We rent machines to farms, and customers keep asking for one drone that sprays in the morning and spreads fertiliser in the afternoon. Please design it: an electric agricultural drone, with the granule hopper and spreader as its first outfit. Our customers aren't pilots by trade. They'll fold it in a hurry, land it hard, leave it wet with fertiliser and hose it down at night. We need about 3,000 a year.

It carries 50 kg of granules, about 1 kg per litre and up to 5 mm across. It should spread them at up to 50 kg a minute over a strip 8 m wide from 3 m up, and stop cleanly at the headland. The operator must see what weight is left. The spray tank comes from another team with its own pumps. It goes where the hopper sits, on whatever mounts you choose, and hands you two lines at 10 L a minute and 3 bar each; turning that into mist is your job. With a full load I want 6 minutes in the air with a fifth of the charge left, and thrust of at least 1.6 times take-off weight for gusts. It must survive a landing at twice its loaded weight.

Flying, it has to fit a pad 3.5 m square. Folded, it goes in a pickup bed: 1.3 m long, 1.1 m wide, 0.9 m high. Two people lift it in without the battery, so 50 kg at most, and the battery itself 15 kg at most. Folding, battery changes and swapping the hopper for the tank are all done by hand, without tools. And it must not take off half unfolded.

---

I start with the take-off weight. A machine budgeted at 51.4 kg with its battery, plus 50 kg of granules, is 101.4 kg or 995 N. Everything else follows from lifting that off a 3.5 m pad and then getting it into a pickup.

**Four rotors that fold at two heights**

Six rotors on that pad could be about 1.1 m across, some 6 m² of disc in all, and could perhaps land after losing one. But that means two more arms for a hurried customer to fold and lock, and the body's flanks have room for four. Four rotors of 1,422 mm give 6.35 m². I take four, but a dead motor then loses the aircraft. That hazard stays open: the flight controller must be set to keep it within a mapped field cleared of people, and I have yet to ask you whether that is enough.

Ideal hover power is 995^1.5 / √(2 × 1.225 × 6.35) = 8.0 kW. At 60% overall efficiency that is 13.3 kW from the battery. An 18-cell pack of 68.4 V and 30 Ah holds 2.05 kWh and weighs 13.5 kg.

Each rotor carries 249 N in hover and 460 N at full thrust. The motors drive the hubs directly. At roughly 2,000 rpm in hover, 3,325 W / 209 rad/s is at most 15.9 N·m, and at the weight summed below 15.9 × 106.9 / 101.4 = 16.8 N·m. A motor 111 mm across lasts at only 14, so a full hopper could cost a motor and with it the aircraft. I take one 121 mm across, whose wider stator lasts at 14 × (54 / 49)² = 17 N·m. It is no taller, so the folded nose blades stay as far below the tail arms. Full thrust takes at most 29 N·m, against a peak of 34. As 16.8 against 17 rests on estimates, a hot bench run must confirm the motor, or it must grow.

The tail arms fold forward and the nose arms fold back. At one height they would collide, as the folded tubes cross in plan about 260 mm off the centreline. So the tail bay sits 157 mm higher than the nose bay, and two sloping extruded rails, 570 mm long, join them. The blades fold on 10 mm shoulder screws and lie back along the arms.

A rigid hub would send every gust's flapping moment into the arm. Mine teeters 7° each way on an 8 mm pin, with rubber pads that meet the yoke at 5.5°. The tail motors lean 2.5° outward so that a tipped blade clears the tail hood, by an estimated 30 mm.

**An arm that must not be left half locked**

The nose arm is the worst case, with its motor 758 mm from the collar. Where the 45 × 1.5 mm tube leaves the root's spigot, the moment is 460 × 0.668 = 307 N·m. On a section modulus of 2,157 mm³ that is 142 MPa, easy for 7075-T6, which yields at about 500. Carbon tube would save about 0.2 kg an arm, but wet fertiliser between carbon and an aluminium root invites corrosion. The root's spigot sees about 70 MPa, where A380 yields at about 160; fatigue at its cast fillet has still to be worked out.

The upright hinge pin is 12 mm, in hardened stainless steel. If it carried the whole moment alone, each ear would see 374 N·m / 0.0423 m = 8.8 kN. That is 104 MPa of shear where the pin is tapped, and at worst 8,800 × 10.4 / 159 = 576 MPa of bending, which is why it is hardened, to yield above 1,000. The forks hand their moment to two 3 mm decks, 73 mm apart between centres: 388 / 0.073 = 5.3 kN. Two 6 mm spring pins between each fork and each deck carry it at 147 MPa bearing, against about 275 to yield 6061-T6.

A threaded collar could lock the arm, but a customer can leave it two turns short. I use a hinged collar drawn shut by a cam lever through disc springs. Compressed 1.5 mm at 650 N/mm, they pull about 970 N. On a tail arm the motor's peak reaction of 34 N·m, and 18 N·m from the 3° by which the rotor leans across the arm, make 52 / 0.055 = 945 N at the collar, and half of that reaches the bolt. The lever lies 25° past dead centre under a spring catch, and a magnet in it tells a sensor that it is shut.

**Granules that must stop with the motor**

A sliding gate is simpler, but its flow depends on how damp the fertiliser is. An auger meters by its speed. At 52 mm over a 22 mm core, with a 48 mm lead and a 4 mm flight, it moves 69 L a minute at 900 rpm if full, so 50 kg a minute needs 72% filling. A roof over 117 mm near its end stops free flow while the machine is level: granules at a 30° slope run only 64 / tan 30° = 111 mm through a 64 mm passage. Braking tips the tail down, and past 1.3° they can run through, so the roof must grow or the outlet get a shutter.

The disc is 270 mm across and turns at 1,200 rpm, so its rim does 17 m/s. Throwing 0.83 kg/s takes 0.83 × 17² = 240 W, or 1.9 N·m, against 2.4 lasting.

The hopper rests on four load cells of 50 kg each, about 14 kg apiece on average when full. Quick-release pins hold it down and float 1 mm in the cells' eyes, so they carry no weight. The spray tank uses the same places.

For spraying, a 60 mm toothed disc hangs under each tail motor, in the downwash. At 12,000 rpm its rim does 37.7 m/s, so 10 L a minute takes 0.167 × 37.7² = 237 W, or 0.19 N·m against 0.25. The hoses are 12 mm outside and 8 mm inside, and run through the arm tubes from self-closing couplings under the tail.

**Making, wiring and building it**

With four arms an aircraft, hinge parts run to 12,000 a year. Forks, roots, jaws, levers and motor mounts are die-cast in A380 with draft, and only their seats, mating faces and holes are machined. Rails and beams are sawn extrusions, and decks are laser-cut. The spreader's housing, disc and cone are moulded in glass-filled nylon, covers in PC-ABS. The hopper is hollow with ledges in its flanks, so it is rotationally moulded in HDPE. Its neck gets 1.2 mm of play, as such mouldings vary by about 1%. A blade up to 14 mm thick would sink if moulded solid, so a core is moulded first and a skin over it.

Motors, controllers, battery, radar, radio, flight controller and load cells are bought. Each motor draws 53 A in hover, through 16 × 3 mm copper bars at 1.1 A/mm². The leads are tied to posts in the bays and cross each hinge in a sliding braid.

The frame is bolted first, then the landing gear, boards and upper decks. The arms are built aside and pinned in. The hopper is lowered in complete with its spreader; hoods, rotors and battery follow. A hatch opens the tail bay, and each hood is held by four screws.

**Against the brief**

Four changes I ask for aren't in the model below yet, and all hold up its release: a second sensor at each arm, a battery socket for the full surge, longer legs, and a longer roof or a shutter for the auger.

- Payload: met. The hopper holds an estimated 60 L, so 50 kg at 1 kg/L; light urea will fill it sooner.
- 50 kg a minute, an 8 m strip, a clean stop: the disc's motor suffices on paper; the stop waits for that roof or shutter, and all three are to be tested.
- Weight left: measured by the load cells and put on the bus that the radio shares; the operator's display is still to be specified, and accuracy to be tested.
- Mist from 10 L a minute a side at 3 bar: power met, droplets to be tested.
- Thrust: 1,840 / 995 = 1.85 on budget, but only 1.75 at the weight in the next point, so it has to be measured.
- Six minutes: to be tested, as the margin is thin and rests on the 60% efficiency. My sum of the parts is about 56.9 kg with wiring, 5.5 kg over budget, which takes the loaded machine to 106.9 kg. That raises hover to about 14.4 kW; with 0.7 kW for the spreader, 80% of the pack lasts 6.5 minutes. Thrust is then still 1.75 times the weight.
- Landing at twice the weight: on two feet only, and at 106.9 kg, 1,049 N at about 100 mm from the socket gives 134 MPa in the 28 × 1.5 mm leg, of about 275 for 6061-T6. Met on paper for the tube; the cast socket is still to be worked out, drop test to come.
- Pad: 3.13 m across the blade tips, of 3.5 m, met.
- Folded: about 1.14 × 0.93 × 0.79 m, of 1.3 × 1.1 × 0.9 m, met.
- Lifting: about 43 kg of 50 without the battery, and 13.5 kg of 15 for the battery, both met.
- No tools: met for arms, blades, battery and hopper, but the battery has to come out before the hopper.
- No take-off half unfolded: not met yet. The sensor sees a shut lever, not the arm itself, so each fork needs a second one, and each arm root a magnet that it sees once the arm is seated. The motors must stay off until all eight agree. That takes four more inputs on the boards, places where neither sensor answers to the other's magnet, and a test.
- Hosing and fertiliser: boards are varnished, plugs sealed, most metal coated or stainless; to be tested. Ammonium salts attack bronze, so the rotors' bushes must be proved against them or replaced.
- 3,000 a year: the processes suit it.

I also see some weak spots. The blades should flutter from about 3,450 rpm by my estimate, barely above the 3,400 that an unloaded motor reaches on a full battery, so they need a spin test. The speed controllers must also be set to cap them just above the speed of full thrust, roughly 2,000 × √(460 / 249) = 2,720 rpm, and the thrust measurement must settle that figure. The battery socket is rated 300 A and sees 490 A for seconds at full thrust. It and its other half on the battery must give way to a pair rated for that surge. That pair is probably bulkier, and I have yet to see whether it fits beside the nose hood. There is no stop button: the radio stops the motors, and pulling the battery isolates the machine. On the ground the flight controller must also be set to stop the motors by itself when the radio link drops. The spreader disc hangs 32 mm off flat ground and the radar only about 23 mm, so stubble will reach both. The legs must grow, for which the folded height leaves about 0.11 m.

design.py (build123d, millimetres) builds the pieces and their assembly, and ends with product, the parts list, where each made piece names the folder of its shop programs. Its other words: bodies: what moves as one, the first standing still; joins: how the copies of a body hold; joints: a tree, each at 0 in the pose drawn; stops: copies that meet at the end of a range; followers: pushed along until they touch; springs: their two ends; order: each copy with the way it comes from, and how far; show: about six seconds of the product at work; limbs: a latch, tab or flap that bends as part of its piece; carries: the load of its use; yearly: how many are made in a year; spec: the ratings, loads, sizes and flows of such a product; drives: what moves each axis; tools: tool points with their payload; balances: it walks, flies, swims or balances; harnesses: wires and cables with their ends, holds and runs, cut to length; tolerances: datums, sizes and fits that matter, by piece. Part 1 of 5:

FILE: design.py
"""Four-arm agricultural drone with two atomizers, fitted with its granule hopper and spreader. The nose points to +y."""

import functools
import math
from collections import defaultdict, namedtuple

from build123d import *


X, Y, Z = Vector(1, 0, 0), Vector(0, 1, 0), Vector(0, 0, 1)
SIDES = (1, -1)
CUT = Mode.SUBTRACT
PITCH = {3: 0.5, 4: 0.7, 5: 0.8, 6: 1.0, 8: 1.25}
CLEAR = {3: 3.4, 4: 4.5, 5: 5.5, 6: 6.6, 8: 9.0}
SUNK_D = 13.44  # head of an ISO 10642 M6 screw
INSERT_D, INSERT_LENGTH = 4, 4  # brass heat-set inserts M3
WALL, COVER_WALL = 3, 2.5
BORE_STOCK = 0.25  # left in a moulded seat for the boring head
WIDE_WASHER = (5.3, 15, 1.2)  # ISO 7093 M5

# Tail and nose bays. In a bay's frame the origin lies between the arm collars and +y points away from the hopper.
BAY_PITCH = 4
BAY = {"tail": Pos(0, -392, 522) * Rot(BAY_PITCH, 0, 0) * Rot(0, 0, 180), "nose": Pos(0, 400, 365) * Rot(BAY_PITCH, 0, 0)}
BAY_HALF, DECK_T = 35, 3
DECK_TOP = BAY_HALF + DECK_T
DECK_FRONT = {"tail": [(125, 42, 10), (0, 48, 0)], "nose": [(60, 120, 20), (36, 176, 8), (0, 176, 0)]}
DECK_WINDOW = (-104, 104, -78, 0)
BULKHEAD_Y, BULKHEAD_HALF, BULKHEAD_T, BULKHEAD_FLANGE, FLANGE_T = -125, 195, 7, 20, 5
BULKHEAD_SCREWS_X, BULKHEAD_SCREW_IN = [s * x for s in SIDES for x in (55, 146, 172)], 14
RAIL_X, RAIL_W, RAIL_H, RAIL_WALL, RAIL_PORT, RAIL_CHORD = 181, 25, 50, 2, 18, 13
PORT_D, CABLE_BUSH, LEAD_BUSH, LEAD_BUSH_Y = 6.8, (21, 23), (8, 10), -8

# Arms. In an arm's frame the origin is the collar's centre and +x points to the motor.
COLLAR_X = 229
SWEEP = {"tail": 39, "nose": 34.5}
ARM_LENGTH = {"tail": 676, "nose": 758}
POD_ROLL = 3  # each pod is turned upright on its tube
FOLD = {"tail": 122, "nose": 120}
TUBE_D, TUBE_WALL, TUBE_END = 45, 1.5, -40
COLLAR_R, COLLAR_HALF, ROOT_D, SPIGOT_LENGTH, GLUE_GAP = 33, 15, 52, 75, 0.3
ROOT_FILLET, FLANGE_FILLET, ROOT_BORE, ROOT_SCREWS_X = 4.5, 4, 31, (50, 76)
HINGE_PIN_D, HINGE_PIN = 12, (-55, 26)
CHEEK_IN, EAR_OUT, EAR_T, EAR_R, EAR_WRAP_Y = 28, 25.4, 8.5, 17, -20
HINGE_WASHER_D, HINGE_WASHER_T = 24, 2.5  # nylon washer M12
FORK_BACK, FORK_WALL_END = -38, -76
FORK_PLAN = [(-10, FORK_BACK, 2), (-112, FORK_BACK, 8), (-117, 17, 8), (-56, 40, 10), (-42, 30, 8), (-28, 2, 6), (-10, -1, 0)]
FORK_BOLT_CENTRE, FORK_BOLT_R, FORK_BOLT_TURN = (-85, -8), 28, -39
SHEAR_PIN_D, SHEAR_PIN_LENGTH, FORK_PINS, BULKHEAD_PIN_X = 6, 8, [(-64, -6), (-105, -10)], 159  # spring pins carry the decks' shear
DECK_CORNER = [(-52, -46, 6), (-50, 4, 6), (-68, 22, 6), (-84, 30, 6)]
LUG_R, LUG_HALF, LUG_AT, LUG_SLOT = 6, 8.5, (-6, 43), (2.8, 39.5)
LATCH_PIN_D, LATCH_PIN_SEAT = 5, 4.97
DOWELS = {"Latch pin": 28, "Lever pin": 16}  # lengths, ISO 2338
CAM_R, CAM_THROW, CAM_PAST, CAM_SEAT_R, CAM_SEAT_T, CAM_SCREW_Z = 9, 2.5, 25, 12, 3, 35  # shut, the cam lies 25 degrees past dead centre
BARREL_Y, BARREL_D, BARREL_HALF, BARREL_FLAT, CLEVIS_HALF = 13.5, 12, 12, 4.5, 6.5
EYE_D, EYE_T, EYE_BOLT_LENGTH = 12, 6, 60  # DIN 444 M5
STACK_FREE, STACK_FITTED, STACK_SOLID = 9.3, 7.8, 7.2  # the nut is set until the disc springs are 7.8 long: 970 N
HANDLE_HALF, MAGNET = 7, (10, 3)
SAFETY_ANGLE, SAFETY_R, SAFETY_T, SAFETY_SCREW_X, SAFETY_HOLE, SAFETY_TAIL = 30, 33.5, 0.5, 3.8, 3.2, 4
SAFETY_WINDOW, SAFETY_BEND = (3.5, 24, 30), (33, 2, 45, 7)  # half width, from, to; start, radius, angle, flare
SAFETY_OPEN, LEVER_OPEN, LEVER_SWING, BOLT_OPEN, BOLT_SWING, JAW_OPEN, JAW_SWING = 9, 150, 211, 35, 53, 130, 191
SENSOR_SCREW_X = -34
BAND_X, BAND_LENGTH, BAND_D, BAND_RIVETS_X, RIVET_D, RIVET_GRIP = 142, 44, 49, (-11, 11), 3.2, 3.7

# Pods. In a pod's frame the origin lies on the tube's axis, under the motor.
MOUNT_HALF, MOUNT_TOP, MOUNT_BOTTOM, MOUNT_BACK, MOUNT_FRONT, MOUNT_WALL = 36, 30, -38, -38, 40, 5
SLEEVE_END, SLEEVE_D, SLEEVE_SCREW_X, SLEEVE_PAD = -115, 53, -75, 28
MOTOR_D, MOTOR_CAP_D, MOTOR_SPLIT, MOTOR_TOP, MOTOR_BOLT, MOTOR_SEAT = 121, 131, 38, 90, 22, 26
MOTOR_CANT, CAST_TOP, MOUNT_CEILING = 2.5, 31.9, 25  # the tail motors lean outward, so that a blade at its teeter stop clears collar and hood
MOTOR_PLACE = {"tail": Pos(0, 0, CAST_TOP) * Rot(0, MOTOR_CANT, 0) * Pos(0, 0, -MOUNT_TOP), "nose": Location()}
GUARD_PLAN = [(74, 28, 25), (46, 66, 45), (-28, 71, 55), (-70, 43, 20), (-108, 38, 10)]
GUARD_ROWS = [(-47, 12), (-24, 2), (22, 0), (33, 5)]  # height, inset; the top stays clear of the motor's bell
GUARD_SCREWS_X, GUARD_SCREW_Z, GUARD_SEAT = (-14, 32), 16, 47
ESC_X, ESC_HALF, ESC_Z, LAMP_LENGTH, ESC_LEAD_X = (-228, -78), 33, (30, 56), 22, -172
LEAD_HOLE_D, PHASE_Z = 24, 33.2
STRAPS_X, STRAP_W, STRAP_SCREW_Y, STRAP_BOSS, BAIL_T = (-215, -135), 14, 29, -34, 2
WHIP_PIVOT, WHIP_KNUCKLE, WHIP_END, WHIP_FOLD = -42, 4.5, -207, 90

# Rotors
HUB_HALF, HUB_W, HUB_FOOT, HUB_EAR, HUB_EAR_R, HUB_SCREW_Y, HUB_PILOT = 44, 50, 108, 25, 12, 34, 12
TEETER_Z, TEETER, TEETER_PIN_D = 127, 7, 8
STOP_LIP_W, HUB_SLOT, TEETER_PAD = 4, 16, (16.5, 10.5)  # the yoke meets a rubber pad at 5.5 degrees and a metal lip at 7
YOKE_W, BLOCK_HALF, BLOCK_H, BLOCK_SCREW_X, PLATE_T, BLADE_BOLT_X = 30, 17, 16, 11, 4, 38
TEETER_WASHER, TEETER_FLOAT, BUSH_LENGTH = (8.2, 15, 0.5), 0.12, 12  # thrust washers keep the yoke on the rotor's axis
YOKE_PIN_D, YOKE_PIN_LENGTH, YOKE_PIN_Y = 3, BLOCK_H + 2 * PLATE_T, 8  # dowels centre both plates on the block
BLADE_ROOT_D, BLADE_ROOT_T, BLADE_WASHER_T, BLADE_FOLD = 40, 14, 1, 90
BLADE_BOLT_D, BLADE_BOLT_GRIP, BLADE_BOLT_THREAD, BLADE_BUSH_D = 10, 25, 13, 16  # ISO 7379 shoulder screw in a pressed bush
BLADE_SPRING_T = BLADE_BOLT_GRIP - BLOCK_H - 2 * PLATE_T
BLADE_SWING = (-100, 102)
# from the bolt, leading edge, chord, thickness, pitch angle, rise
BLADE_ROWS = [(10, 16, 32, 12, 0, 0), (32, 18, 39, 13, 5, 0), (65, 21, 54, 13.5, 15, 2), (105, 28, 80, 13, 20, 5), (150, 31, 92, 12.5, 19, 8),
              (220, 30, 86, 11, 16, 13), (310, 27, 74, 9.2, 12.5, 18), (410, 23, 62, 7.4, 10, 23), (510, 18, 51, 5.8, 8.5, 29),
              (590, 13, 42, 4.4, 7.5, 33), (645, 6, 31, 3.2, 7, 36), (673, -4, 15, 2, 6.5, 37)]
CORE_ROWS, BLADE_CORE = BLADE_ROWS[:9], 0.36  # the core's share of the thickness
ROTOR_POSE = {"rear left": (5, TEETER, 6, 25), "rear right": (15, TEETER, 0, -2), "front right": (-30, TEETER, 12, -11), "front left": (45, 6, -13, 9)}
ARMS = {"rear left": ("tail", 1), "rear right": ("tail", -1), "front right": ("nose", 1), "front left": ("nose", -1)}

# Atomizers, at heights of the pod's frame
STALK_X, STALK_D, STALK_Z, BOOT_END, BOOT_SCREW_R, BOOT_SEAT = -6, 24, (-74, -200), -96, 22.5, -73
BOOT_COLLAR = (39, 2, (BOOT_END + 14, BOOT_END + 1))  # outside, wall, heights
CAP_Z, CAP_D, BODY_TOP, BODY_END, BODY_SCREW_Z, MIST_SCREW_R = (-180, -254), 50, -243, -318, -249, 9
MIST_DISC_D, MIST_DISC_Z, MIST_TEETH = 60, -333, 24
PIPE_X, PIPE_D, PIPE_Z, CLIP_Z = 45, 12, (-192, -306), (-208, -222)
CLIP_SCREW_X, CLIP_WEB, MOTOR_SCREW_Z = 32, 2.9, -296
SPOUT_ANGLE, SPOUT_LENGTH = 64, 26  # the jet meets the disc inside its teeth
UNION_H, HOSE_X, MIST_LEAD_Z = 32, 39, -228

# Landing gear
LEG_D, LEG_WALL, LEG_TILT, LEG_START, SKID_R = 28, 1.5, 28, 12, 60
LEG_LENGTH = {"tail": 586, "nose": 394.8}  # to the corner of the foot's bend
KNEE = {"tail": (197, -268, 96), "nose": (195, 275, 46)}
SOCKET_D, SOCKET_LENGTH, SOCKET_FLANGE, SOCKET_BOLT = 37, 56, 6, 44
TEE_AT = {"tail": 280, "nose": 162}  # down the leg
TEE_D, TEE_HALF, TEE_BRANCH, TEE_BOLT, TEE_LEAN, CROSSBAR_D, CROSSBAR_START = 35, 28, 52, 38, 6.7, 24, 20
RADAR_DROP, RADAR_SCREW_X, RADAR_BACK = 58, 30, -30
CRUSH_SLEEVE = (5.3, 8, 22)  # bore, outside and length; it stands on the crossbar's lower wall

# Covers: half plans as (x, y, corner radius) in the bay's frame
SEAM_Z, CHINE_Z, KEEL_Z, KEEL_INSET, COVER_SCREW_Z = 30, -40, -71, 20, 20
COVER_PLAN = {"tail": [(76, 60, 8), (90, 53, 8), (140, 49, 14), (190, 23, 10), (199, -8, 20), (186, -72, 30), (152, -102, 20)],
              "nose": [(45, 196, 20), (80, 186, 20), (140, 128, 40), (191, 28, 10), (198, -8, 20), (184, -76, 30), (152, -108, 20)]}
HOOD_ROWS = {"tail": [(72, [(74, 57, 8), (88, 50, 8), (136, 45, 14), (180, 19, 10), (187, -8, 20), (172, -62, 30), (140, -98, 20)]),
                      (96, [(70, 46, 8), (84, 43, 8), (108, 39, 14), (122, 20, 10), (124, -8, 20), (116, -66, 30), (96, -94, 20)])],
             "nose": [(62, [(43, 184, 20), (76, 174, 20), (131, 116, 40), (180, 26, 10), (186, -8, 20), (174, -72, 30), (148, -105, 20)]),
                      (108, [(36, 90, 20), (62, 84, 20), (112, 54, 40), (143, 8, 10), (150, -18, 20), (148, -70, 30), (128, -100, 20)]),
                      (128, [(28, 10, 20), (50, 7, 20), (84, -6, 40), (106, -28, 10), (112, -44, 20), (112, -72, 20), (98, -92, 14)])]}
SHELL_NOTCH = (-150, 150, -130, -88, -DECK_TOP - 4)
SHELL_BOSSES = [(s * x, y) for s in SIDES for x, y in ((96, -76), (104, 16))]
ANTENNA_AT, ANTENNA_Z, ANTENNA_H = (132, -22), 112, 58
HATCH_HALF, HATCH_Y, HATCH_H, HATCH_OPENING, HATCH_TONGUE, VENT_X = 84, (-86, 40), 11, 58, 57.7, 54
TAB_RISE = {"tail": (46, 30), "nose": (15, 15)}  # at the end and on the cheek
CATCH_HALF, CATCH_SCREW, CATCH_PIVOT, CATCH_OPEN, CATCH_SWING, HATCH_SLIDE, KERB_H = 27, (14, 24), (3.6, 15.5), 60, 163, 6, 5
CAMERA_Y, CAMERA_Z, CAMERA_SCREW_X = 164, -14, 26

# Electrics, in the bay's frame
BOARD_SIZE, BOARD_Y, BOARD_T, SPACER_H = (176, 76), -51, 2.0, 8
BOARD_HOLES = [(sx * 83, sy * 33) for sx in SIDES for sy in SIDES]
BAR_SIZE, BAR_T, BARS_Y = (128, 16), 3, {"VBAT": -4, "GND": 16}  # 48 mm2 for each motor: 1.1 A/mm2 in hover, 3.3 at the motor's peak
STUD_X, STUD_D, STUD_LENGTH, LUG_T, TIE_POST = 56, 6, 16, 2.5, (110, -55)
UNIT_AT = {"tail": (0, 22), "nose": (0, 40)}
UNIT_SCREW_X, METER_Y, METER_SCREW_X, METER_INLET_X = 46, 29, 32, 11
SOCKET_Y, SOCKET_SCREW, SOCKET_MOUNT, CONTACT_X, CONTACT_Y, CONTACT_Z = -98, (34, 12), (5.2, 10, 5), 16, 270, 426
METER_OUTLET_Z, DROP_AT, DROP_D, DROP_CABLE_D = 52, (0, -4), 16, 8

# Hopper rows: height, half width, rear, front, rear corner cut, front corner cut
HOPPER_ROWS = [(258, 72, -58, 118, 24, 24), (312, 152, -79, 132, 48, 36), (440, 203, -185, 135, 80, 24), (556, 204, -236, 136, 84, 22),
               (568, 238, -242, 136, 96, 30), (635, 238, -256, 136, 100, 30), (762, 204, -222, 134, 70, 52)]
HOPPER_WALL, RIM_WALL, HOPPER_WAIST, OUTLET_Z, MOUTH_Z = 3, 2.5, 161, 213, 786
LID_PLAN, LID_Z, GASKET_T = (178, -198, 110, 62, 56), (771, 787, 791), 4
MOUTH_INSET, NECK_PLAY = 6, 1.2  # room for the 1% by which a rotational moulding varies
CLASP_Z, CLASP_T, CLASP_SCREW, CLASP_PIVOT, KEEPER_Z, CLASP_OPEN, CLASP_SWING = 767.5, 1.5, (13.5, 8), (5.5, 772.5), 781, 80, 95
GASKET_INSET = (-3.5, 10)  # the gasket is cut oversize and stays wedged in the lid
SEATS_Y, SEAT_H, CELL_H, CELL_SCREW = (-147, 90), 73, 19, 15
SEAT_SCREWS_Y, NOTCH_DEPTH = (-70, -18), 7
CELL_HALF, CELL_EYE, HOPPER_PIN_D, HOPPER_PIN_Z = 8, 8, 6, -7  # the pin floats 1 mm in the cell's eye, so it takes no weight
SHOE_HALF, SHOE_LENGTH, SHOE_T, SHOE_LEG, SHOE_DROP, SHOE_SCREW = 17, 48, 5, (9, 13), 13, 16
REST_X, REST_SCREW_Z, REST_GRIP, NOSE_REST_WALL = 154, 14, 32, 8
REST_T, REST_FINGER = {"tail": 14, "nose": 18}, {"tail": (-42, 13.4, 3.5), "nose": (-35, 12.9, 2.6)}  # the spring finger's root, depth and barb
FINGER_BEND = {"tail": 4.2, "nose": 3.6}
BATTERY_HALF, BATTERY_Y, BATTERY_Z, GUIDE_Z, GUIDE_HALF = 150, (146, 252), (204, 520), (345, 425), 24
TONGUE_X, PAWL_HALF, PAWL_REACH, PAWL_Z, PAWL_PIVOT, PAWL_SWING, GRIP_H = 161, 8, 5.8, (412, 419), (157, 0, 514), 3, 28

# Spreader
FLANGE_Z, FLANGE_HALF, FLANGE_Y, COLLAR_TOP, DOME_TOP = 210, 92, (-228, 132), 248, 268
FLANGE_SCREWS = [(s * 85, y) for s in SIDES for y in (105, 10, -85)]
DRIVER_SCREWS = [(s * 36, -219) for s in SIDES]
NECK_BOLTS_Y, NECK_BOLT_Z = (-10, 70), 230
AUGER_Z, AUGER_D, AUGER_CORE, AUGER_LEAD, AUGER_FLIGHT, AUGER_WRAP, AUGER_TURNS = 150, 52, 22, 48, 4, 355, 4  # 69 L/min at 900 rpm
AUGER_Y, AUGER_HUB, AUGER_HEX, AUGER_PIN, AUGER_PAD_Y, AUGER_SCREW = 112, 10, 14, (4, 20), 123, 16
JOURNAL_D, JOURNAL_AT, HANGER_BORE, HANGER_MOUTH, SEAL_D, SEAL_W, JOURNAL_BEARING_W = 10, 209, 19, 212, 20, 7, 5  # along the auger
ARCH_Y, ARCH_Z, ARCH_HALF, HANGER_SCREW_X = -122, (182, 196), 48, 14
SHROUD_Y, BAFFLE_Y, SHROUD_SCREWS = (40, -77), -58, [(s * 48, -70) for s in SIDES]
SHROUD_REST_Y, SHROUD_EDGE_Z = SHROUD_Y[0] - 4, AUGER_Z + 1
TROUGH_R, TROUGH_LEAN = 32, 29
DISC_Y, DISC_D, DISC_Z, DISC_HUB, DISC_VANES, DISC_MOTOR_SCREW = -145, 270, 32, 14, 6, 14
CHUTE_R, CHUTE_Z, CONE_R, CONE_Z, CONE_RIBS, CONE_SCREW_Z = 63, 100, 152, 52, 16, 107
DISC_MOTOR_H, AUGER_MOTOR_H, BEARING_SPLIT = 88, 70, (15.1, 15.7)
SHAFT_D, SHAFT_SQUARE, SHAFT_HEAD_D, SHAFT_TOP, BEARING_Z, BEARING_D = 10, 8, 16, 258, 104, 26

Bore = namedtuple("Bore", "at along d depth kind", defaults=["drill"])


def point(frame, x=0, y=0, z=0):
    return (frame * Pos(x, y, z)).position


def way(frame, direction):
    return point(frame, *direction) - frame.position


def polar(r, degrees):
    return r * math.cos(math.radians(degrees)), r * math.sin(math.radians(degrees))


def slope(degrees):
    return math.tan(math.radians(degrees))


def arm_in_bay(end, side):
    return Pos(side * COLLAR_X, 0, 0) * Rot(0, 0, 90 - side * (90 - SWEEP[end]))


def fork_in_bay(end, side):
    """One fork serves both hands: turned over, its pin lies on the other side."""
    return arm_in_bay(end, side) * Rot(180 * (side > 0), 0, 0)


def on_fork(end, side, x, y):
    return tuple(point(fork_in_bay(end, side), x, y))[:2]


def leg_frame(end, side):
    """Origin under the lower deck, -z down the leg."""
    heading = 90 - side * (90 - SWEEP[end] + FORK_BOLT_TURN)
    return BAY[end] * Pos(*on_fork(end, side, *FORK_BOLT_CENTRE), -DECK_TOP) * Rot(0, 0, heading) * Rot(0, -LEG_TILT, 0)


def tee_frame(end, side):
    """Origin on the leg, +x along the crossbar."""
    leg = leg_frame(end, side)
    at, up = point(leg, z=-TEE_AT[end]), way(leg, Z)
    return Location(Plane(at, x_dir=(-math.copysign(1, at.X), 0, 0), z_dir=(0, up.Y, up.Z)))


FORK_BOLTS = [tuple(Vector(FORK_BOLT_CENTRE) + Vector(polar(FORK_BOLT_R, FORK_BOLT_TURN + 90 * k)))[:2] for k in range(4)]
RAIL_START, RAIL_END = (point(BAY[end], y=BULKHEAD_Y) for end in BAY)
RAIL_LENGTH = (RAIL_END - RAIL_START).length
RAIL_FALL = (RAIL_END - RAIL_START).get_angle(Y)
WEB_LEAN = RAIL_FALL + BAY_PITCH
RAIL = Pos(RAIL_START) * Rot(-RAIL_FALL, 0, 0)
BATTERY_MID = sum(BATTERY_Y) / 2


def rail_z(y):
    return RAIL_START.Z - (y - RAIL_START.Y) * slope(RAIL_FALL)


LEDGES_Z = [rail_z(y) + SEAT_H + CELL_H + SHOE_T for y in SEATS_Y]
FOLDED = {end: BAY[end] * fork_in_bay(end, side) * Pos(*HINGE_PIN) * Rot(0, 0, FOLD[end]) * Pos(*HINGE_PIN).inverse() for end, side in (("tail", -1), ("nose", 1))}
REST_AT = point(FOLDED["tail"], REST_X)
NOSE_REST_AT = point(FOLDED["nose"], (BATTERY_MID - FOLDED["nose"].position.Y) / way(FOLDED["nose"], X).Y)
GUIDE_SCREWS_Z = [s * RAIL_PORT / math.cos(math.radians(RAIL_FALL)) for s in SIDES]


# Sketches and features

def anticlockwise(points):
    area = sum(a[0] * b[1] - b[0] * a[1] for a, b in zip(points, [*points[1:], points[0]]))
    return list(points if area > 0 else points[::-1])


def rounded(points, r=0):
    """For each corner of a polygon: where its arc starts, its middle, its end, and its radius (negative for a right turn)."""
    arcs = []
    for a, b, c in zip([points[-1], *points], points, [*points[1:], points[0]]):
        p, radius = Vector(b[:2]), b[2] if len(b) > 2 else r
        u, v = (Vector(a[:2]) - p).normalized(), (Vector(c[:2]) - p).normalized()
        half = math.radians(u.get_angle(v)) / 2
        middle = p + (u + v).normalized() * (radius / math.sin(half) - radius) if radius else p
        arcs.append((p + u * radius / math.tan(half), middle, p + v * radius / math.tan(half), math.copysign(radius, v.cross(u).Z)))
    return arcs


def outline(points, plane=Plane.XY, r=0):
    """The sketch of a polygon on a plane; a third number rounds that corner."""
    arcs, edges = rounded(anticlockwise(points), r), []
    for (start, middle, end, radius), following in zip(arcs, [*arcs[1:], arcs[0]]):
        if radius:
            edges.append(Edge.make_three_point_arc(start, middle, end))
        edges.append(Edge.make_line(end, following[0]))
    return plane * Face(Wire(edges))


def inset(points, by, keep_radii=False):
    """The polygon with every side moved inward."""
    points, moved = anticlockwise(points), []
    for a, b, c in zip([points[-1], *points], points, [*points[1:], points[0]]):
        u, v = (Vector(b[:2]) - Vector(a[:2])).normalized(), (Vector(c[:2]) - Vector(b[:2])).normalized()
        p = Vector(b[:2]) + Z.cross(u + v) * by / (1 + u.dot(v))
        radius = [r if keep_radii or not r else max(r - by * math.copysign(1, u.cross(v).Z), 1) for r in b[2:]]
        moved.append((p.X, p.Y, *radius))
    return moved


def both_sides(half):
    return [*half, *[(-p[0], *p[1:]) for p in half[::-1] if p[0]]]


def corners(x0, x1, y0, y1):
    return [(x0, y0), (x1, y0), (x1, y1), (x0, y1)]


def level(z):
    return Plane.XY.offset(z)


def pad(x0, x1, y0, y1, z0, z1, r=0, draft=0, mode=Mode.ADD):
    """A rectangle extruded from z0 to z1, narrowing by the draft."""
    extrude(outline(corners(x0, x1, y0, y1), level(z0), r), z1 - z0, taper=draft, mode=mode)


def boss(at, along, d, length, draft=0, mode=Mode.ADD):
    """A round boss or pocket, narrowing by the draft."""
    foot = (Align.CENTER, Align.CENTER, Align.MIN)
    with Locations(Plane(Vector(at), z_dir=along)):
        if draft:
            Cone(d / 2, d / 2 - length * slope(draft), length, align=foot, mode=mode)
        else:
            Cylinder(d / 2, length, align=foot, mode=mode)


def spun(profile, frame=Location(), mode=Mode.ADD):
    """A profile of (radius, height) revolved about the frame's z."""
    revolve(outline(profile, Plane(frame * Location(Plane.XZ))), Axis(frame.position, way(frame, Z)), mode=mode)


def across(points, plane, half, r=0, draft=0, mode=Mode.ADD):
    """A polygon extruded to both sides of its plane."""
    extrude(outline(points, plane, r), half, both=True, taper=draft, mode=mode)


def parted(points, plane, half, draft=0.6, mode=Mode.ADD):
    """A polygon drafted to both sides of its parting plane."""
    for s in SIDES:
        loft([outline(points, plane), outline(inset(points, half * slope(draft)), plane.offset(s * half))], ruled=True, mode=mode)


def stack(rows, mode=Mode.ADD):
    loft([outline(points, level(z)) for z, points in rows], ruled=True, mode=mode)


def drill(bores):
    """Threads are drawn at their major diameter; under a blind one the tap drill runs on."""
    hole = lambda b, d, depth: Solid.make_cylinder(d / 2, depth, Plane(Vector(b.at), z_dir=b.along))
    holes = [hole(b, b.d, b.depth) for b in bores]
    holes += [hole(b, round(b.d - PITCH[b.d], 1), b.depth + 3 * PITCH[b.d]) for b in bores if b.kind == "blind tap"]
    holes += [Solid.make_cone(SUNK_D / 2 + 0.5, b.d / 2, (SUNK_D - b.d) / 2 + 0.5, Plane(b.at - b.along * 0.5, z_dir=b.along)) for b in bores if b.kind == "sunk"]
    if holes:
        add(holes, mode=CUT)


ALONG_X, ALONG_Y = Rot(0, 90, 0), Rot(-90, 0, 0)


# Centre frame

def rail_section():
    """Outside and cable way of the extrusion; a screw port lies in each of its two solid chords."""
    w, h = RAIL_W / 2 - RAIL_WALL, RAIL_H / 2 - RAIL_CHORD
    return [(*p, 3) for p in corners(-RAIL_W / 2, RAIL_W / 2, -RAIL_H / 2, RAIL_H / 2)], [(*p, 2) for p in corners(-w, w, -h, h)]


def seat_frame(side, y):
    return Pos(side * RAIL_X, y, rail_z(y)) * Rot(-RAIL_FALL, 0, 0)


def rail_holes():
    """Both faces are tapped alike, through to the ports, so that one rail serves left and right."""
    spots = [point(seat_frame(0, y), 0, along, RAIL_PORT) for y in SEATS_Y for along in SEAT_SCREWS_Y]
    spots += [(0, BATTERY_MID, rail_z(BATTERY_MID) + z) for z in GUIDE_SCREWS_Z]
    holes = [Bore(point(RAIL.inverse(), *p) + X * s * RAIL_W / 2, -X * s, 4, 10, "tap") for p in spots for s in SIDES]
    holes += [Bore(point(RAIL.inverse() * seat_frame(0, y), 0, LEAD_BUSH_Y, RAIL_H / 2), -Z, LEAD_BUSH[1], RAIL_CHORD + 1) for y in SEATS_Y]
    return holes + [Bore((0, y, s * RAIL_PORT), along, 8, 22, "blind tap") for y, along in ((0, Y), (RAIL_LENGTH, -Y)) for s in SIDES]


def make_side_rail():
    outside, void = rail_section()
    with BuildPart() as rail:
        extrude(outline(outside, Plane.XZ), -RAIL_LENGTH)
        extrude(outline(void, Plane.XZ), -RAIL_LENGTH, mode=CUT)
        drill([Bore((0, 0, s * RAIL_PORT), Y, PORT_D, RAIL_LENGTH) for s in SIDES])
        drill(rail_holes())
    return rail.part


def web_y(z):
    return -z * slope(WEB_LEAN)


def bulkhead_section():
    inner, t = BAY_HALF - FLANGE_T, BULKHEAD_T / math.cos(math.radians(WEB_LEAN))
    flange = lambda s: [(web_y(s * BAY_HALF), s * BAY_HALF, 1), (web_y(s * BAY_HALF) + BULKHEAD_FLANGE, s * BAY_HALF, 1),
                        (web_y(s * BAY_HALF) + BULKHEAD_FLANGE, s * inner, 1), (web_y(s * inner) + t, s * inner, 1)]
    return flange(1) + flange(-1)[::-1]


def bulkhead_holes():
    web = Rot(WEB_LEAN, 0, 0)
    holes = [Bore(point(web, s * RAIL_X, 0, z), way(web, Y), d, BULKHEAD_T) for s in SIDES
             for z, d in ((RAIL_PORT, CLEAR[8]), (-RAIL_PORT, CLEAR[8]), (0, CABLE_BUSH[1]))]
    row = [(x, 5, "tap") for x in BULKHEAD_SCREWS_X] + [(s * BULKHEAD_PIN_X, SHEAR_PIN_D, "drill") for s in SIDES]
    return holes + [Bore((x, web_y(s * BAY_HALF) + BULKHEAD_SCREW_IN, s * BAY_HALF), -Z * s, d, FLANGE_T, kind) for s in SIDES for x, d, kind in row]


def make_bulkhead():
    with BuildPart() as bulkhead:
        across(bulkhead_section(), Plane.YZ, BULKHEAD_HALF)
        drill(bulkhead_holes())
    return bulkhead.part


def deck_edge(end, upper):
    return BULKHEAD_Y + web_y(BAY_HALF if upper == (end == "tail") else -BAY_HALF)


def deck_taps(end, upper):
    if upper:
        spots = [(s * UNIT_SCREW_X, UNIT_AT[end][1]) for s in SIDES]
    else:
        x, y = (METER_SCREW_X, METER_Y) if end == "tail" else (CAMERA_SCREW_X, CAMERA_Y)
        spots = [(u, v + BOARD_Y) for u, v in BOARD_HOLES] + SHELL_BOSSES + both_sides([(x, y), TIE_POST])
    socket = both_sides([(SOCKET_SCREW[0], SOCKET_Y + SOCKET_SCREW[1])]) if upper and end == "nose" else []
    return [Bore((*p, DECK_T), -Z, d, DECK_T, "tap") for d, group in ((3, spots), (5, socket)) for p in group]


def deck_pins(end, upper):
    """Two in the bulkhead, then two in each fork."""
    return [(s * BULKHEAD_PIN_X, deck_edge(end, upper) + BULKHEAD_SCREW_IN) for s in SIDES] + [on_fork(end, s, *p) for s in SIDES for p in FORK_PINS]


def deck_holes(end, upper):
    return deck_taps(end, upper) + [Bore((*p, DECK_T), -Z, SHEAR_PIN_D, DECK_T) for p in deck_pins(end, upper)]


def deck_blank(end, upper):
    edge = deck_edge(end, upper)
    plan = [(BULKHEAD_HALF - 10, edge, 4), *[(*on_fork(end, 1, x, y), r) for x, y, r in DECK_CORNER[::-1]], *DECK_FRONT[end]]
    holes = [(x, edge + BULKHEAD_SCREW_IN, CLEAR[5]) for x in BULKHEAD_SCREWS_X]
    holes += [(*on_fork(end, s, *p), CLEAR[6]) for s in SIDES for p in FORK_BOLTS]
    if not upper:
        holes += [(*DROP_AT, DROP_D)] + [(s * METER_INLET_X, METER_Y, 15) for s in SIDES if end == "tail"]
    else:
        holes += both_sides([(*TIE_POST, CLEAR[3])])
    with BuildPart() as deck:
        extrude(outline(both_sides(plan)), DECK_T)
        drill([Bore((x, y, 0), Z, d, DECK_T) for x, y, d in holes])
        if upper:
            pad(*DECK_WINDOW, 0, DECK_T, r=14, mode=CUT)
            for x, y in BOARD_HOLES[1::2]:  # a key reaches the board's screws through these notches
                pad(x - 4, x + 4, BOARD_Y + y - 4, BOARD_Y, 0, DECK_T, r=3, mode=CUT)
        elif end == "nose":
            pad(-42, 42, 30, 112, 0, DECK_T, r=18, mode=CUT)
    return deck.part


def make_deck(end, upper):
    with BuildPart() as deck:
        add(deck_blank(end, upper))
        drill(deck_holes(end, upper))
    return deck.part


SEAT_TOP = Rot(RAIL_FALL, 0, 0) * Pos(0, 0, SEAT_H)
SEAT_HALF, SEAT_DRAFT = RAIL_W / 2 + 0.3 + WALL, 0.6
SEAT_INSERTS = [Bore(point(SEAT_TOP, y=s * CELL_SCREW), way(SEAT_TOP, -Z), INSERT_D, 6) for s in SIDES]


def seat_face(z):
    return SEAT_HALF - (z + 1) * slope(SEAT_DRAFT)


def seat_moulding():
    """A hollow wedge astride the sloping rail, level on top."""
    front, rear = (tuple(point(SEAT_TOP, y=s * 23))[1:] for s in SIDES)
    profile = [(24, -1), (21, RAIL_H / 2), front, rear, (-96, RAIL_H / 2 + 6), (-97, -1)]
    with BuildPart() as room:
        across(inset([(24.5, -6), *profile[1:-1], (-97.2, -6)], WALL), Plane.YZ, SEAT_HALF)
        pad(-SEAT_HALF, SEAT_HALF, -110, 40, -2, RAIL_H / 2)
        pad(WALL - SEAT_HALF, SEAT_HALF - WALL, -120, 50, -1, 100, draft=SEAT_DRAFT, mode=Mode.INTERSECT)
    with BuildPart() as seat:
        across(profile, Plane.YZ, SEAT_HALF + 1)
        pad(-SEAT_HALF, SEAT_HALF, -120, 50, -1, 100, draft=SEAT_DRAFT, mode=Mode.INTERSECT)
        add(room.part, mode=CUT)
        for hole in SEAT_INSERTS:
            boss(hole.at + hole.along * 3.5 + Z * 2, -Z, 8, 4, draft=2)
    return seat.part


def seat_holes():
    """Both walls are drilled for an arm rest, so that one seat serves all four places."""
    spots = [(y, RAIL_PORT, CLEAR[4]) for y in SEAT_SCREWS_Y]
    spots += [(*tuple(point(seat_frame(0, SEATS_Y[0]).inverse(), *point(rest_frame(1), REST_BACK, s * REST_SCREW_Z)))[1:], CLEAR[3]) for s in SIDES]
    sides = [Bore((s * (SEAT_HALF + 1), y, z), -X * s, d, 5) for s in SIDES for y, z, d in spots]
    return [*sides, *SEAT_INSERTS, Bore(SEAT_TOP.position, way(SEAT_TOP, -Z), 10, WALL + 1)]


def finished(blank, holes):
    with BuildPart() as piece:
        add(blank)
        drill(holes)
    return piece.part


def make_hopper_seat():
    return finished(seat_moulding(), seat_holes())


REST_BACK = RAIL_X + seat_face(REST_AT.Z - rail_z(REST_AT.Y)) - REST_AT.X
REST_HOLES = [Bore((REST_BACK + REST_GRIP, s * REST_SCREW_Z, 0), -X, CLEAR[3], REST_GRIP) for s in SIDES]


def rest_frame(side):
    return Location(Plane((side * REST_AT.X, REST_AT.Y, REST_AT.Z), x_dir=X * side, z_dir=-Y * side)) * Rot(0, 0, SEAT_DRAFT)


def core_out(points, half):
    """A pocket in each face leaves a web on the parting plane."""
    for s in SIDES:
        stack([(s * half, points), (s * COVER_WALL / 2, inset(points, 0.1))], CUT)


def spring_finger(end, d, back, s):
    """A tapered finger whose barb holds the folded arm against 15 N m, drawn lying flat beside the arm."""
    (root, depth, barb), r = REST_FINGER[end], d / 2
    tip = math.sqrt((r + 0.3) ** 2 - (r - barb) ** 2)
    finger = [(back, r + 0.6), (0, r + 0.6), (tip - 0.5, r - barb - 0.2), (tip + 14, r + 1.5, 1.5), (tip + 14, r + 6, 1.5), (root, r + 0.6 + depth, 0), (back, r + 0.6 + depth, 2)]
    parted([(x, s * y, *radius) for x, y, *radius in finger], Plane.XY, REST_T[end] / 2, 4.5)
    spun([(0, -12), (r + 2, -12), (r + 0.3, 0), (r + 2, 12), (0, 12)], mode=CUT)
    pocket = [(root - 0.5, r + 3.2), (2, r + 3.2), (tip, r - barb + 2.6), (tip + 11.5, r + 3), (tip + 11.5, r + 4.2), (root - 0.5, r + depth - 2)]
    core_out([(x, s * y) for x, y in pocket], REST_T[end] / 2)


def rest_moulding():
    """A hook on the hopper seat, drawn lying flat round the folded tail arm's wear band."""
    r, half, root = BAND_D / 2, REST_T["tail"] / 2, REST_FINGER["tail"][0]
    near, far = REST_BACK + WALL, REST_BACK + REST_GRIP - WALL
    hook = [(REST_BACK, -r - 4, 0), (root + 4, -r - 4, 0), (root + 4, -r - 1.3, 0), (root, -r - 0.2, 2.5), (root, -19.5, 1.5), (-5, -19.5, 0),
            (0, r + 1.2, 0), (42, r + 1.2, 3), (44, 33, 3), (16, 43, 25), (-18, 36, 25), (REST_BACK, 22, 1)]
    with BuildPart() as rest:
        parted(hook, Plane.XY, half)
        spring_finger("tail", BAND_D, REST_BACK + 0.2, -1)
        for s in SIDES:
            across(corners(REST_BACK + REST_GRIP, -10, s * REST_SCREW_Z - 3.6, s * REST_SCREW_Z + 3.6), Plane.XY, 9, draft=-1, mode=CUT)
            across(corners(near, far, s * REST_SCREW_Z - 1.9, s * REST_SCREW_Z + 1.9), Plane.XY, 9, draft=-1, mode=CUT)
        rib = REST_SCREW_Z - 1.9 - WALL
        for pocket in (corners(near, far, -rib, rib), corners(near, root - WALL, -35.3, -19),
                       [(near, 18.5), (far, 19), (-19, 21.5), (-10, 26.8), (0, 28.7), (39.5, 28.7), (40, 31), (15, 39), (-17, 33), (near, 20)]):
            core_out(pocket, half)
    return rest.part


def make_tail_arm_rest():
    return finished(rest_moulding(), REST_HOLES)


NOSE_REST_BACK = RAIL_X + RAIL_W / 2 - NOSE_REST_AT.X
NOSE_REST_HOLES = [Bore((NOSE_REST_BACK + NOSE_REST_WALL, rail_z(BATTERY_MID) + z - NOSE_REST_AT.Z, 0), -X, CLEAR[4], NOSE_REST_WALL) for z in GUIDE_SCREWS_Z]


def nose_rest_moulding():
    """On the rail: a pad behind the folded nose arm and a finger over it"""
    back, (face, top, _) = NOSE_REST_BACK, NOSE_REST_HOLES[0].at
    with BuildPart() as rest:
        blend = [(face + x, TUBE_D / 2 + y, radius) for x, y, radius in ((0, 0.2, 2.5), (4, 1.5, 0), (4, 3.5, 0), (0, 3.5, 0))]
        parted([(back, -2, 2), (-15, -2, 0), (-15, 1.8, 0), (face, 1.8, 2), *blend, (face, top + 6, 2), (back, top + 6, 1)], Plane.XY, REST_T["nose"] / 2)
        spring_finger("nose", TUBE_D, back + 2, 1)
        core_out(corners(back + WALL, face - WALL, 0, top + WALL), REST_T["nose"] / 2)
    return rest.part


def make_nose_arm_rest():
    return finished(nose_rest_moulding(), NOSE_REST_HOLES)


SHOE_SECTION = both_sides([(SHOE_LEG[0], 0, 0.5), (SHOE_LEG[0], 2.5 - SHOE_DROP, 0), (SHOE_LEG[1] - 1.5, -SHOE_DROP, 0), (SHOE_LEG[1], -SHOE_DROP, 0.5), (SHOE_LEG[1], 0, 1),
                           (SHOE_HALF, 0, 1), (SHOE_HALF, SHOE_T, 2)])
SHOE_HOLES = [*[Bore((0, s * SHOE_SCREW, SHOE_T), -Z, CLEAR[5], SHOE_T) for s in SIDES], Bore((SHOE_LEG[1], 0, HOPPER_PIN_Z), -X, HOPPER_PIN_D + 0.1, 2 * SHOE_LEG[1])]
SHOES = [seat_frame(s, y) * SEAT_TOP * Pos(0, 0, CELL_H) * Rot(0, 0, 90 - 90 * s) for y in SEATS_Y for s in SIDES]


def make_hopper_shoe():
    """It spreads a load cell's force into the hopper's ledge; its legs straddle the cell and take the pin"""
    with BuildPart() as shoe:
        across(SHOE_SECTION, Plane.XZ, SHOE_LENGTH / 2)
        drill(SHOE_HOLES)
    return shoe.part


def make_battery_guide():
    """A pocket for the battery's side tongue with a window for its pawl, drawn lying on its back"""
    low, high, sill, lintel = (z - rail_z(BATTERY_MID) for z in (*GUIDE_Z, *PAWL_Z))
    rib = RAIL_X - RAIL_W / 2 - TONGUE_X - 0.8
    with BuildPart() as guide:
        pad(-GUIDE_HALF - 4, GUIDE_HALF + 4, low - 4, high, 0, 16, r=5, draft=1)
        pad(-GUIDE_HALF, GUIDE_HALF, low, high + 10, 4, 17, r=2, draft=-1, mode=CUT)
        extrude(outline(both_sides([(GUIDE_HALF - 1, high - 12), (GUIDE_HALF + 2, high + 1)]), level(4)), 13, taper=-1, mode=CUT)
        for s in SIDES:  # ribs take up the side play
            stack([(4, corners(s * 15 - 1.3, s * 15 + 1.3, low - 1, high - 1)), (rib, corners(s * 15 - 1.1, s * 15 + 1.1, low - 1, high - 10))])
        pad(-PAWL_HALF - 1, PAWL_HALF + 1, sill - 0.5, lintel + 0.05, 0, 4, r=0.5, draft=-1, mode=CUT)
        drill([Bore((0, z, 0), Z, CLEAR[4], 4) for z in GUIDE_SCREWS_Z])
    return guide.part


# Arm hinge and its collar, which a cam lever draws shut through disc springs

def lug_back(z):
    """The drafted face of the fork's lug that bears the cam seat."""
    return LUG_AT[0] - LUG_R - (LUG_AT[1] + LUG_R - z) * slope(1)


CAM_AT = (lug_back(LUG_AT[1]) - CAM_SEAT_T - CAM_R, LUG_AT[1] + polar(CAM_THROW, CAM_PAST)[1])
LEVER_AT = (CAM_AT[0] - polar(CAM_THROW, CAM_PAST)[0], LUG_AT[1])
SAFETY = Rot(180 - SAFETY_ANGLE, 0, 0) * Pos(0, 0, SAFETY_R)  # on its pad under the cradle: +y along the leaf, +z outward


def lug_outline(s):
    y, top = LUG_AT[0], LUG_AT[1] + LUG_R
    return [(lug_back(30), s * 30), (lug_back(top), s * top, 1.5), (y + LUG_R, s * top, LUG_R - 0.1), (y + LUG_R + 0.3, s * 30)]


def fork_channel():
    """The room between the cheeks, with its draft toward the open side."""
    with BuildPart() as channel:
        across([(FORK_BACK - 2, -26.6), (45, -27.6), (45, 27.6), (FORK_BACK - 2, 26.6)], Plane.YZ.offset(-70), 55)
        extrude(outline([(FORK_WALL_END, FORK_BACK - 3), (FORK_WALL_END + 1, FORK_BACK + 6, 4), (0, FORK_BACK + 6), (0, FORK_BACK - 3)]), 30, both=True, mode=CUT)
    return channel.part


def fork_seat():
    """The root's seat, eased where its flange swings in."""
    r = ROOT_D / 2
    with BuildPart() as seat:
        spun([(0, -18), (r + 1.2, -18), (r + 1.2, -12), (r, -10), (r, COLLAR_HALF + 1), (0, COLLAR_HALF + 1)], Rot(90, 0, 0) * ALONG_X)
    return seat.part


def fork_casting():
    with BuildPart() as cradle:
        boss((-COLLAR_HALF - 1, 0, 0), X, 2 * COLLAR_R, 2 * COLLAR_HALF + 2)
        across(corners(-COLLAR_HALF - 2, COLLAR_HALF, -50, 0.5), Plane.XY, 50, draft=0.6, mode=Mode.INTERSECT)
    with BuildPart() as lugs:
        for s in SIDES:
            across(lug_outline(s), Plane.YZ, LUG_HALF + 1)
            across([(p.Y, s * p.Z) for p in (point(SAFETY, 0, *q) for q in ((-6, 0), (4, 0), (6, -2), (-6, -2)))], Plane.YZ, LUG_HALF + 1)
            pad(-LUG_SLOT[0], LUG_SLOT[0], -20, 5, s * LUG_SLOT[1], s * 55, draft=-1.5, mode=CUT)
            pad(0.3 - LUG_SLOT[0], LUG_SLOT[0] - 0.3, LUG_AT[0] - 1, 5, s * 29, s * 41, draft=-1.5, mode=CUT)
        across(corners(-LUG_HALF - 0.3, LUG_HALF + 0.3, -50, 0.5), Plane.XY, 55, draft=0.6, mode=Mode.INTERSECT)
    with BuildPart() as fork:
        across(FORK_PLAN, Plane.XY, BAY_HALF, draft=1)
        add(cradle.part)
        add(lugs.part)
        add(fork_channel(), mode=CUT)
        add(fork_seat(), mode=CUT)
    return fork.part


FORK_HOLES = [Bore((*HINGE_PIN, BAY_HALF), -Z, HINGE_PIN_D, 2 * BAY_HALF, "ream"), Bore((SENSOR_SCREW_X, FORK_BACK, 0), Y, CLEAR[3], 6),
              *[Bore((*p, s * BAY_HALF), -Z * s, 6, 9, "tap") for p in FORK_BOLTS for s in SIDES],
              *[Bore((*p, s * BAY_HALF), -Z * s, SHEAR_PIN_D, 9) for p in FORK_PINS for s in SIDES],
              *[Bore((LUG_HALF, LUG_AT[0], s * LUG_AT[1]), -X, LATCH_PIN_SEAT, 2 * LUG_HALF, "ream") for s in SIDES],
              *[Bore((0, lug_back(30), s * CAM_SCREW_Z), Y, 3, 2 * LUG_R + 1, "tap") for s in SIDES],
              *[Bore(point(f, s * SAFETY_SCREW_X), way(f, -Z), 3, 8, "tap") for f in (SAFETY, Rot(0, 180, 0) * SAFETY) for s in SIDES]]
CHEEK_FACE_Y = HINGE_PIN[1] - HINGE_WASHER_D / 2 - 1


def make_hinge_fork():
    with BuildPart() as fork:
        add(fork_casting())
        pad(-125, -20, CHEEK_FACE_Y, 45, -CHEEK_IN, CHEEK_IN, mode=CUT)
        drill(FORK_HOLES)
    return fork.part


ROOT_FLANGE, ROOT_WAIST_X = (-25, -19), 12
ROOT_PARTING = sum(ROOT_FLANGE) / 2
EAR_TIP_X, EAR_FACE_X = HINGE_PIN[0] - EAR_R - 1, HINGE_PIN[0] + HINGE_WASHER_D / 2 + 2
SPIGOT_D = TUBE_D - 2 * TUBE_WALL - GLUE_GAP
SPIGOT_END = COLLAR_HALF + SPIGOT_LENGTH
SHOULDER_X, TURNED_R = COLLAR_HALF - ROOT_FILLET, ROOT_D / 2 + FLANGE_FILLET + 0.5
ROOT_TURNED = [(SPIGOT_D / 2 - 0.8, SPIGOT_END), (SPIGOT_D / 2, SPIGOT_END - 2), (SPIGOT_D / 2, SHOULDER_X, ROOT_FILLET), (ROOT_D / 2 - 0.3, SHOULDER_X),
               (ROOT_D / 2, SHOULDER_X - 0.3), (ROOT_D / 2, ROOT_FLANGE[1], FLANGE_FILLET), (TURNED_R, ROOT_FLANGE[1])]
ROOT_HOLES = [Bore((*HINGE_PIN, EAR_OUT + 1), -Z, HINGE_PIN_D, 2 * EAR_OUT + 2, "ream"),
              # two screws set the pod's roll and back up the glue; left and right arms each have their pair of holes
              *[Bore((x, *polar(SPIGOT_D / 2, a)), -Vector(0, *polar(1, a)), 5, 6, "tap") for x in ROOT_SCREWS_X for a in (-POD_ROLL, 180 + POD_ROLL)]]

def root_casting():
    """The ears take the rotor's moment to the hinge pin; their roots wrap round the barrel."""
    back, front = ROOT_FLANGE
    r, (x, y), edge, top = ROOT_D / 2, HINGE_PIN, HINGE_PIN[1] + EAR_R + 1, EAR_OUT + 0.7
    with BuildPart() as ears:
        across([(ROOT_PARTING, EAR_WRAP_Y), (ROOT_PARTING, edge), (EAR_TIP_X, y + EAR_R, EAR_R - 2), (EAR_TIP_X, y - EAR_R + 2, EAR_R - 2)], Plane.XY, 30)
        section = lambda at, h: outline([(-h, -h, h - 0.5), (50, -h), (50, h), (-h, h, h - 0.5)], Plane.YZ.offset(at))
        loft([section(ROOT_PARTING, top), section(EAR_TIP_X - 1, EAR_OUT + 0.2)], ruled=True, mode=Mode.INTERSECT)
        gap = EAR_OUT - EAR_T
        across([(back, -gap), (back, gap), (EAR_TIP_X - 1, gap + 0.6), (EAR_TIP_X - 1, -gap - 0.6)], Plane.XZ, 50, mode=CUT)
        across([(back, edge - 5.5), (back, edge - 0.5), (x + 8, edge - 1, 1), (x + 8, edge - 5, 1)], Plane.XY, gap + 2)
    with BuildPart() as root:
        spun([(0, ROOT_PARTING), (2 * r, ROOT_PARTING), (2 * r, front), (r + 0.5, front, FLANGE_FILLET - 1), (r + 0.4, front + 5), (0, front + 5)], ALONG_X)
        extrude(outline(corners(0, edge, -top, top), Plane.YZ.offset(ROOT_PARTING)), 10, taper=1, mode=Mode.INTERSECT)
        spun([(0, back), (r + 0.6, back), (r + 0.7, ROOT_PARTING), (r + 0.3, SHOULDER_X + 0.4), (SPIGOT_D / 2 + 1.1, SHOULDER_X + 0.4, 3.5),
              (SPIGOT_D / 2 + 0.3, SPIGOT_END), (0, SPIGOT_END)], ALONG_X)
        add(ears.part)
        spun([(0, EAR_TIP_X - 2), (22.8, EAR_TIP_X - 2), (22, back), (19, back, 2.5), (18.5, 0), (ROOT_BORE / 2, ROOT_WAIST_X), (ROOT_BORE / 2 + 1, SPIGOT_END - 2),
              (ROOT_BORE / 2 + 2.5, SPIGOT_END), (0, SPIGOT_END)], ALONG_X, CUT)  # both mouths are eased for the leads
    return root.part


def make_arm_root():
    with BuildPart() as root:
        add(root_casting())
        spun([*ROOT_TURNED, (TURNED_R, SPIGOT_END)], ALONG_X, CUT)
        for s in SIDES:
            pad(EAR_TIP_X - 5, EAR_FACE_X, EAR_WRAP_Y, 45, s * EAR_OUT, s * 30, mode=CUT)
        drill(ROOT_HOLES)
    return root.part


JAW_PARTING, JAW_TOP = 4, 61
JAW_HOLES = [Bore((COLLAR_HALF, LUG_AT[0], -LUG_AT[1]), -X, LATCH_PIN_D + 0.1, 2 * COLLAR_HALF),
             Bore((BARREL_HALF, BARREL_Y, LUG_AT[1]), -X, BARREL_D + 0.1, 2 * BARREL_HALF)]


def jaw_casting():
    """Half a ring, with a clevis below for the fork's lug and one above for the barrel; the upper one's horns are its grip."""
    (y, z), half, front = LUG_AT, COLLAR_HALF - 0.5, 2 * BARREL_Y - JAW_PARTING
    parting = Plane.XZ.offset(-JAW_PARTING)
    with BuildPart() as horns:
        across([(JAW_PARTING, 29), (JAW_PARTING, JAW_TOP), (16, JAW_TOP - 0.5, 5), (front, z + 5, 8), (front, 18)], Plane.YZ, BARREL_HALF + 1)
        across(corners(-BARREL_HALF, BARREL_HALF, -70, 70), parting, 30, draft=1, mode=Mode.INTERSECT)
        extrude(outline(corners(-CLEVIS_HALF, CLEVIS_HALF, 0, 70), parting), -30, taper=-1, mode=CUT)
    with BuildPart() as jaw:
        boss((-COLLAR_HALF, 0, 0), X, 2 * COLLAR_R, 2 * COLLAR_HALF)
        pad(-20, 20, -40, JAW_PARTING, -40, 40, mode=CUT)
        across([(JAW_PARTING, -30), (JAW_PARTING, LUG_R - z + 0.2), (y - LUG_R, LUG_R - z, 5.8), (y - LUG_R, -z - LUG_R, 5.8), (JAW_PARTING, -z - LUG_R - 0.2),
                (10, -z + 2, 4), (13, -27)], Plane.YZ, COLLAR_HALF)
        across(corners(-half, half, -60, 60), parting, 35, draft=1, mode=Mode.INTERSECT)
        extrude(outline(corners(-LUG_HALF - 0.2, LUG_HALF + 0.2, -60, -20), parting), 20, taper=-1, mode=CUT)
        add(horns.part)
        boss((-COLLAR_HALF, 0, 0), X, ROOT_D, 2 * COLLAR_HALF, mode=CUT)
    return jaw.part


def make_collar_jaw():
    return finished(jaw_casting(), JAW_HOLES)


BARREL_HOLE = [Bore((0, BARREL_FLAT, 0), -Y, 5.2, BARREL_D)]


def make_latch_barrel():
    """It turns in the jaw; the eye bolt slides through it, and the disc springs stand on its flat."""
    with BuildPart() as barrel:
        boss((-BARREL_HALF, 0, 0), X, BARREL_D, 2 * BARREL_HALF)
        pad(-CLEVIS_HALF, CLEVIS_HALF, BARREL_FLAT, BARREL_D, -BARREL_D, BARREL_D, mode=CUT)
        drill(BARREL_HOLE)
    return barrel.part


LEVER_HOLES = [Bore((LUG_HALF, *LEVER_AT), -X, LATCH_PIN_SEAT, 2 * LUG_HALF, "ream")]
MAGNET_POCKET = Bore((0, -COLLAR_R, 0), -Y, MAGNET[0] + 0.4, MAGNET[1] + 0.2)


def lever_slot():
    """The room for the bolt's eye, between the cam's two lobes."""
    with BuildPart() as slot:
        pad(-EYE_T / 2 - 0.1, EYE_T / 2 + 0.1, -45, -10, LUG_AT[1] - EYE_D / 2 - 0.6, 90, draft=-1)
        pad(-EYE_T / 2 + 0.2, EYE_T / 2 - 0.2, CAM_AT[0] + 0.5, -11, CAM_AT[1] - CAM_R - 1, LUG_AT[1], draft=-1)
    return slot.part


def lever_casting():
    """An eccentric cam; its handle lands on the cradle's back, and the nose on its tip enters the safety catch."""
    half, near, far = SAFETY_WINDOW
    tip = lambda *points: [tuple(point(SAFETY, 0, *p))[1:] for p in points]
    back = -COLLAR_R - 6.5
    handle = [(CAM_AT[0] + 3, CAM_AT[1]), (-COLLAR_R, 8, 20), (-COLLAR_R, -7, 10), *tip((near - 0.5, -0.4), (far - 0.4, -0.4)), (back, -5, 8), (back, 9, 20),
              (CAM_AT[0] - CAM_R + 0.5, CAM_AT[1] - 12, 20), (CAM_AT[0] - CAM_R + 0.5, CAM_AT[1])]
    with BuildPart() as lever:
        for s in SIDES:
            boss((0, *CAM_AT), X * s, 2 * CAM_R, LUG_HALF, draft=0.6)
        parted(handle, Plane.YZ, HANDLE_HALF)
        across(tip((near + 0.5, -1), (far - 2, 2.2), (far - 0.5, 2.2), (far - 0.5, -1)), Plane.YZ, half - 0.6, draft=1)
        add(lever_slot(), mode=CUT)
        boss(*MAGNET_POCKET[:4], draft=2, mode=CUT)
    return lever.part


def make_latch_lever():
    return finished(lever_casting(), LEVER_HOLES)


CAM_SEAT = Pos(0, lug_back(LUG_AT[1]), LUG_AT[1]) * Rot(89, 0, 0)  # on the lug's back: +y up, +z toward the cam
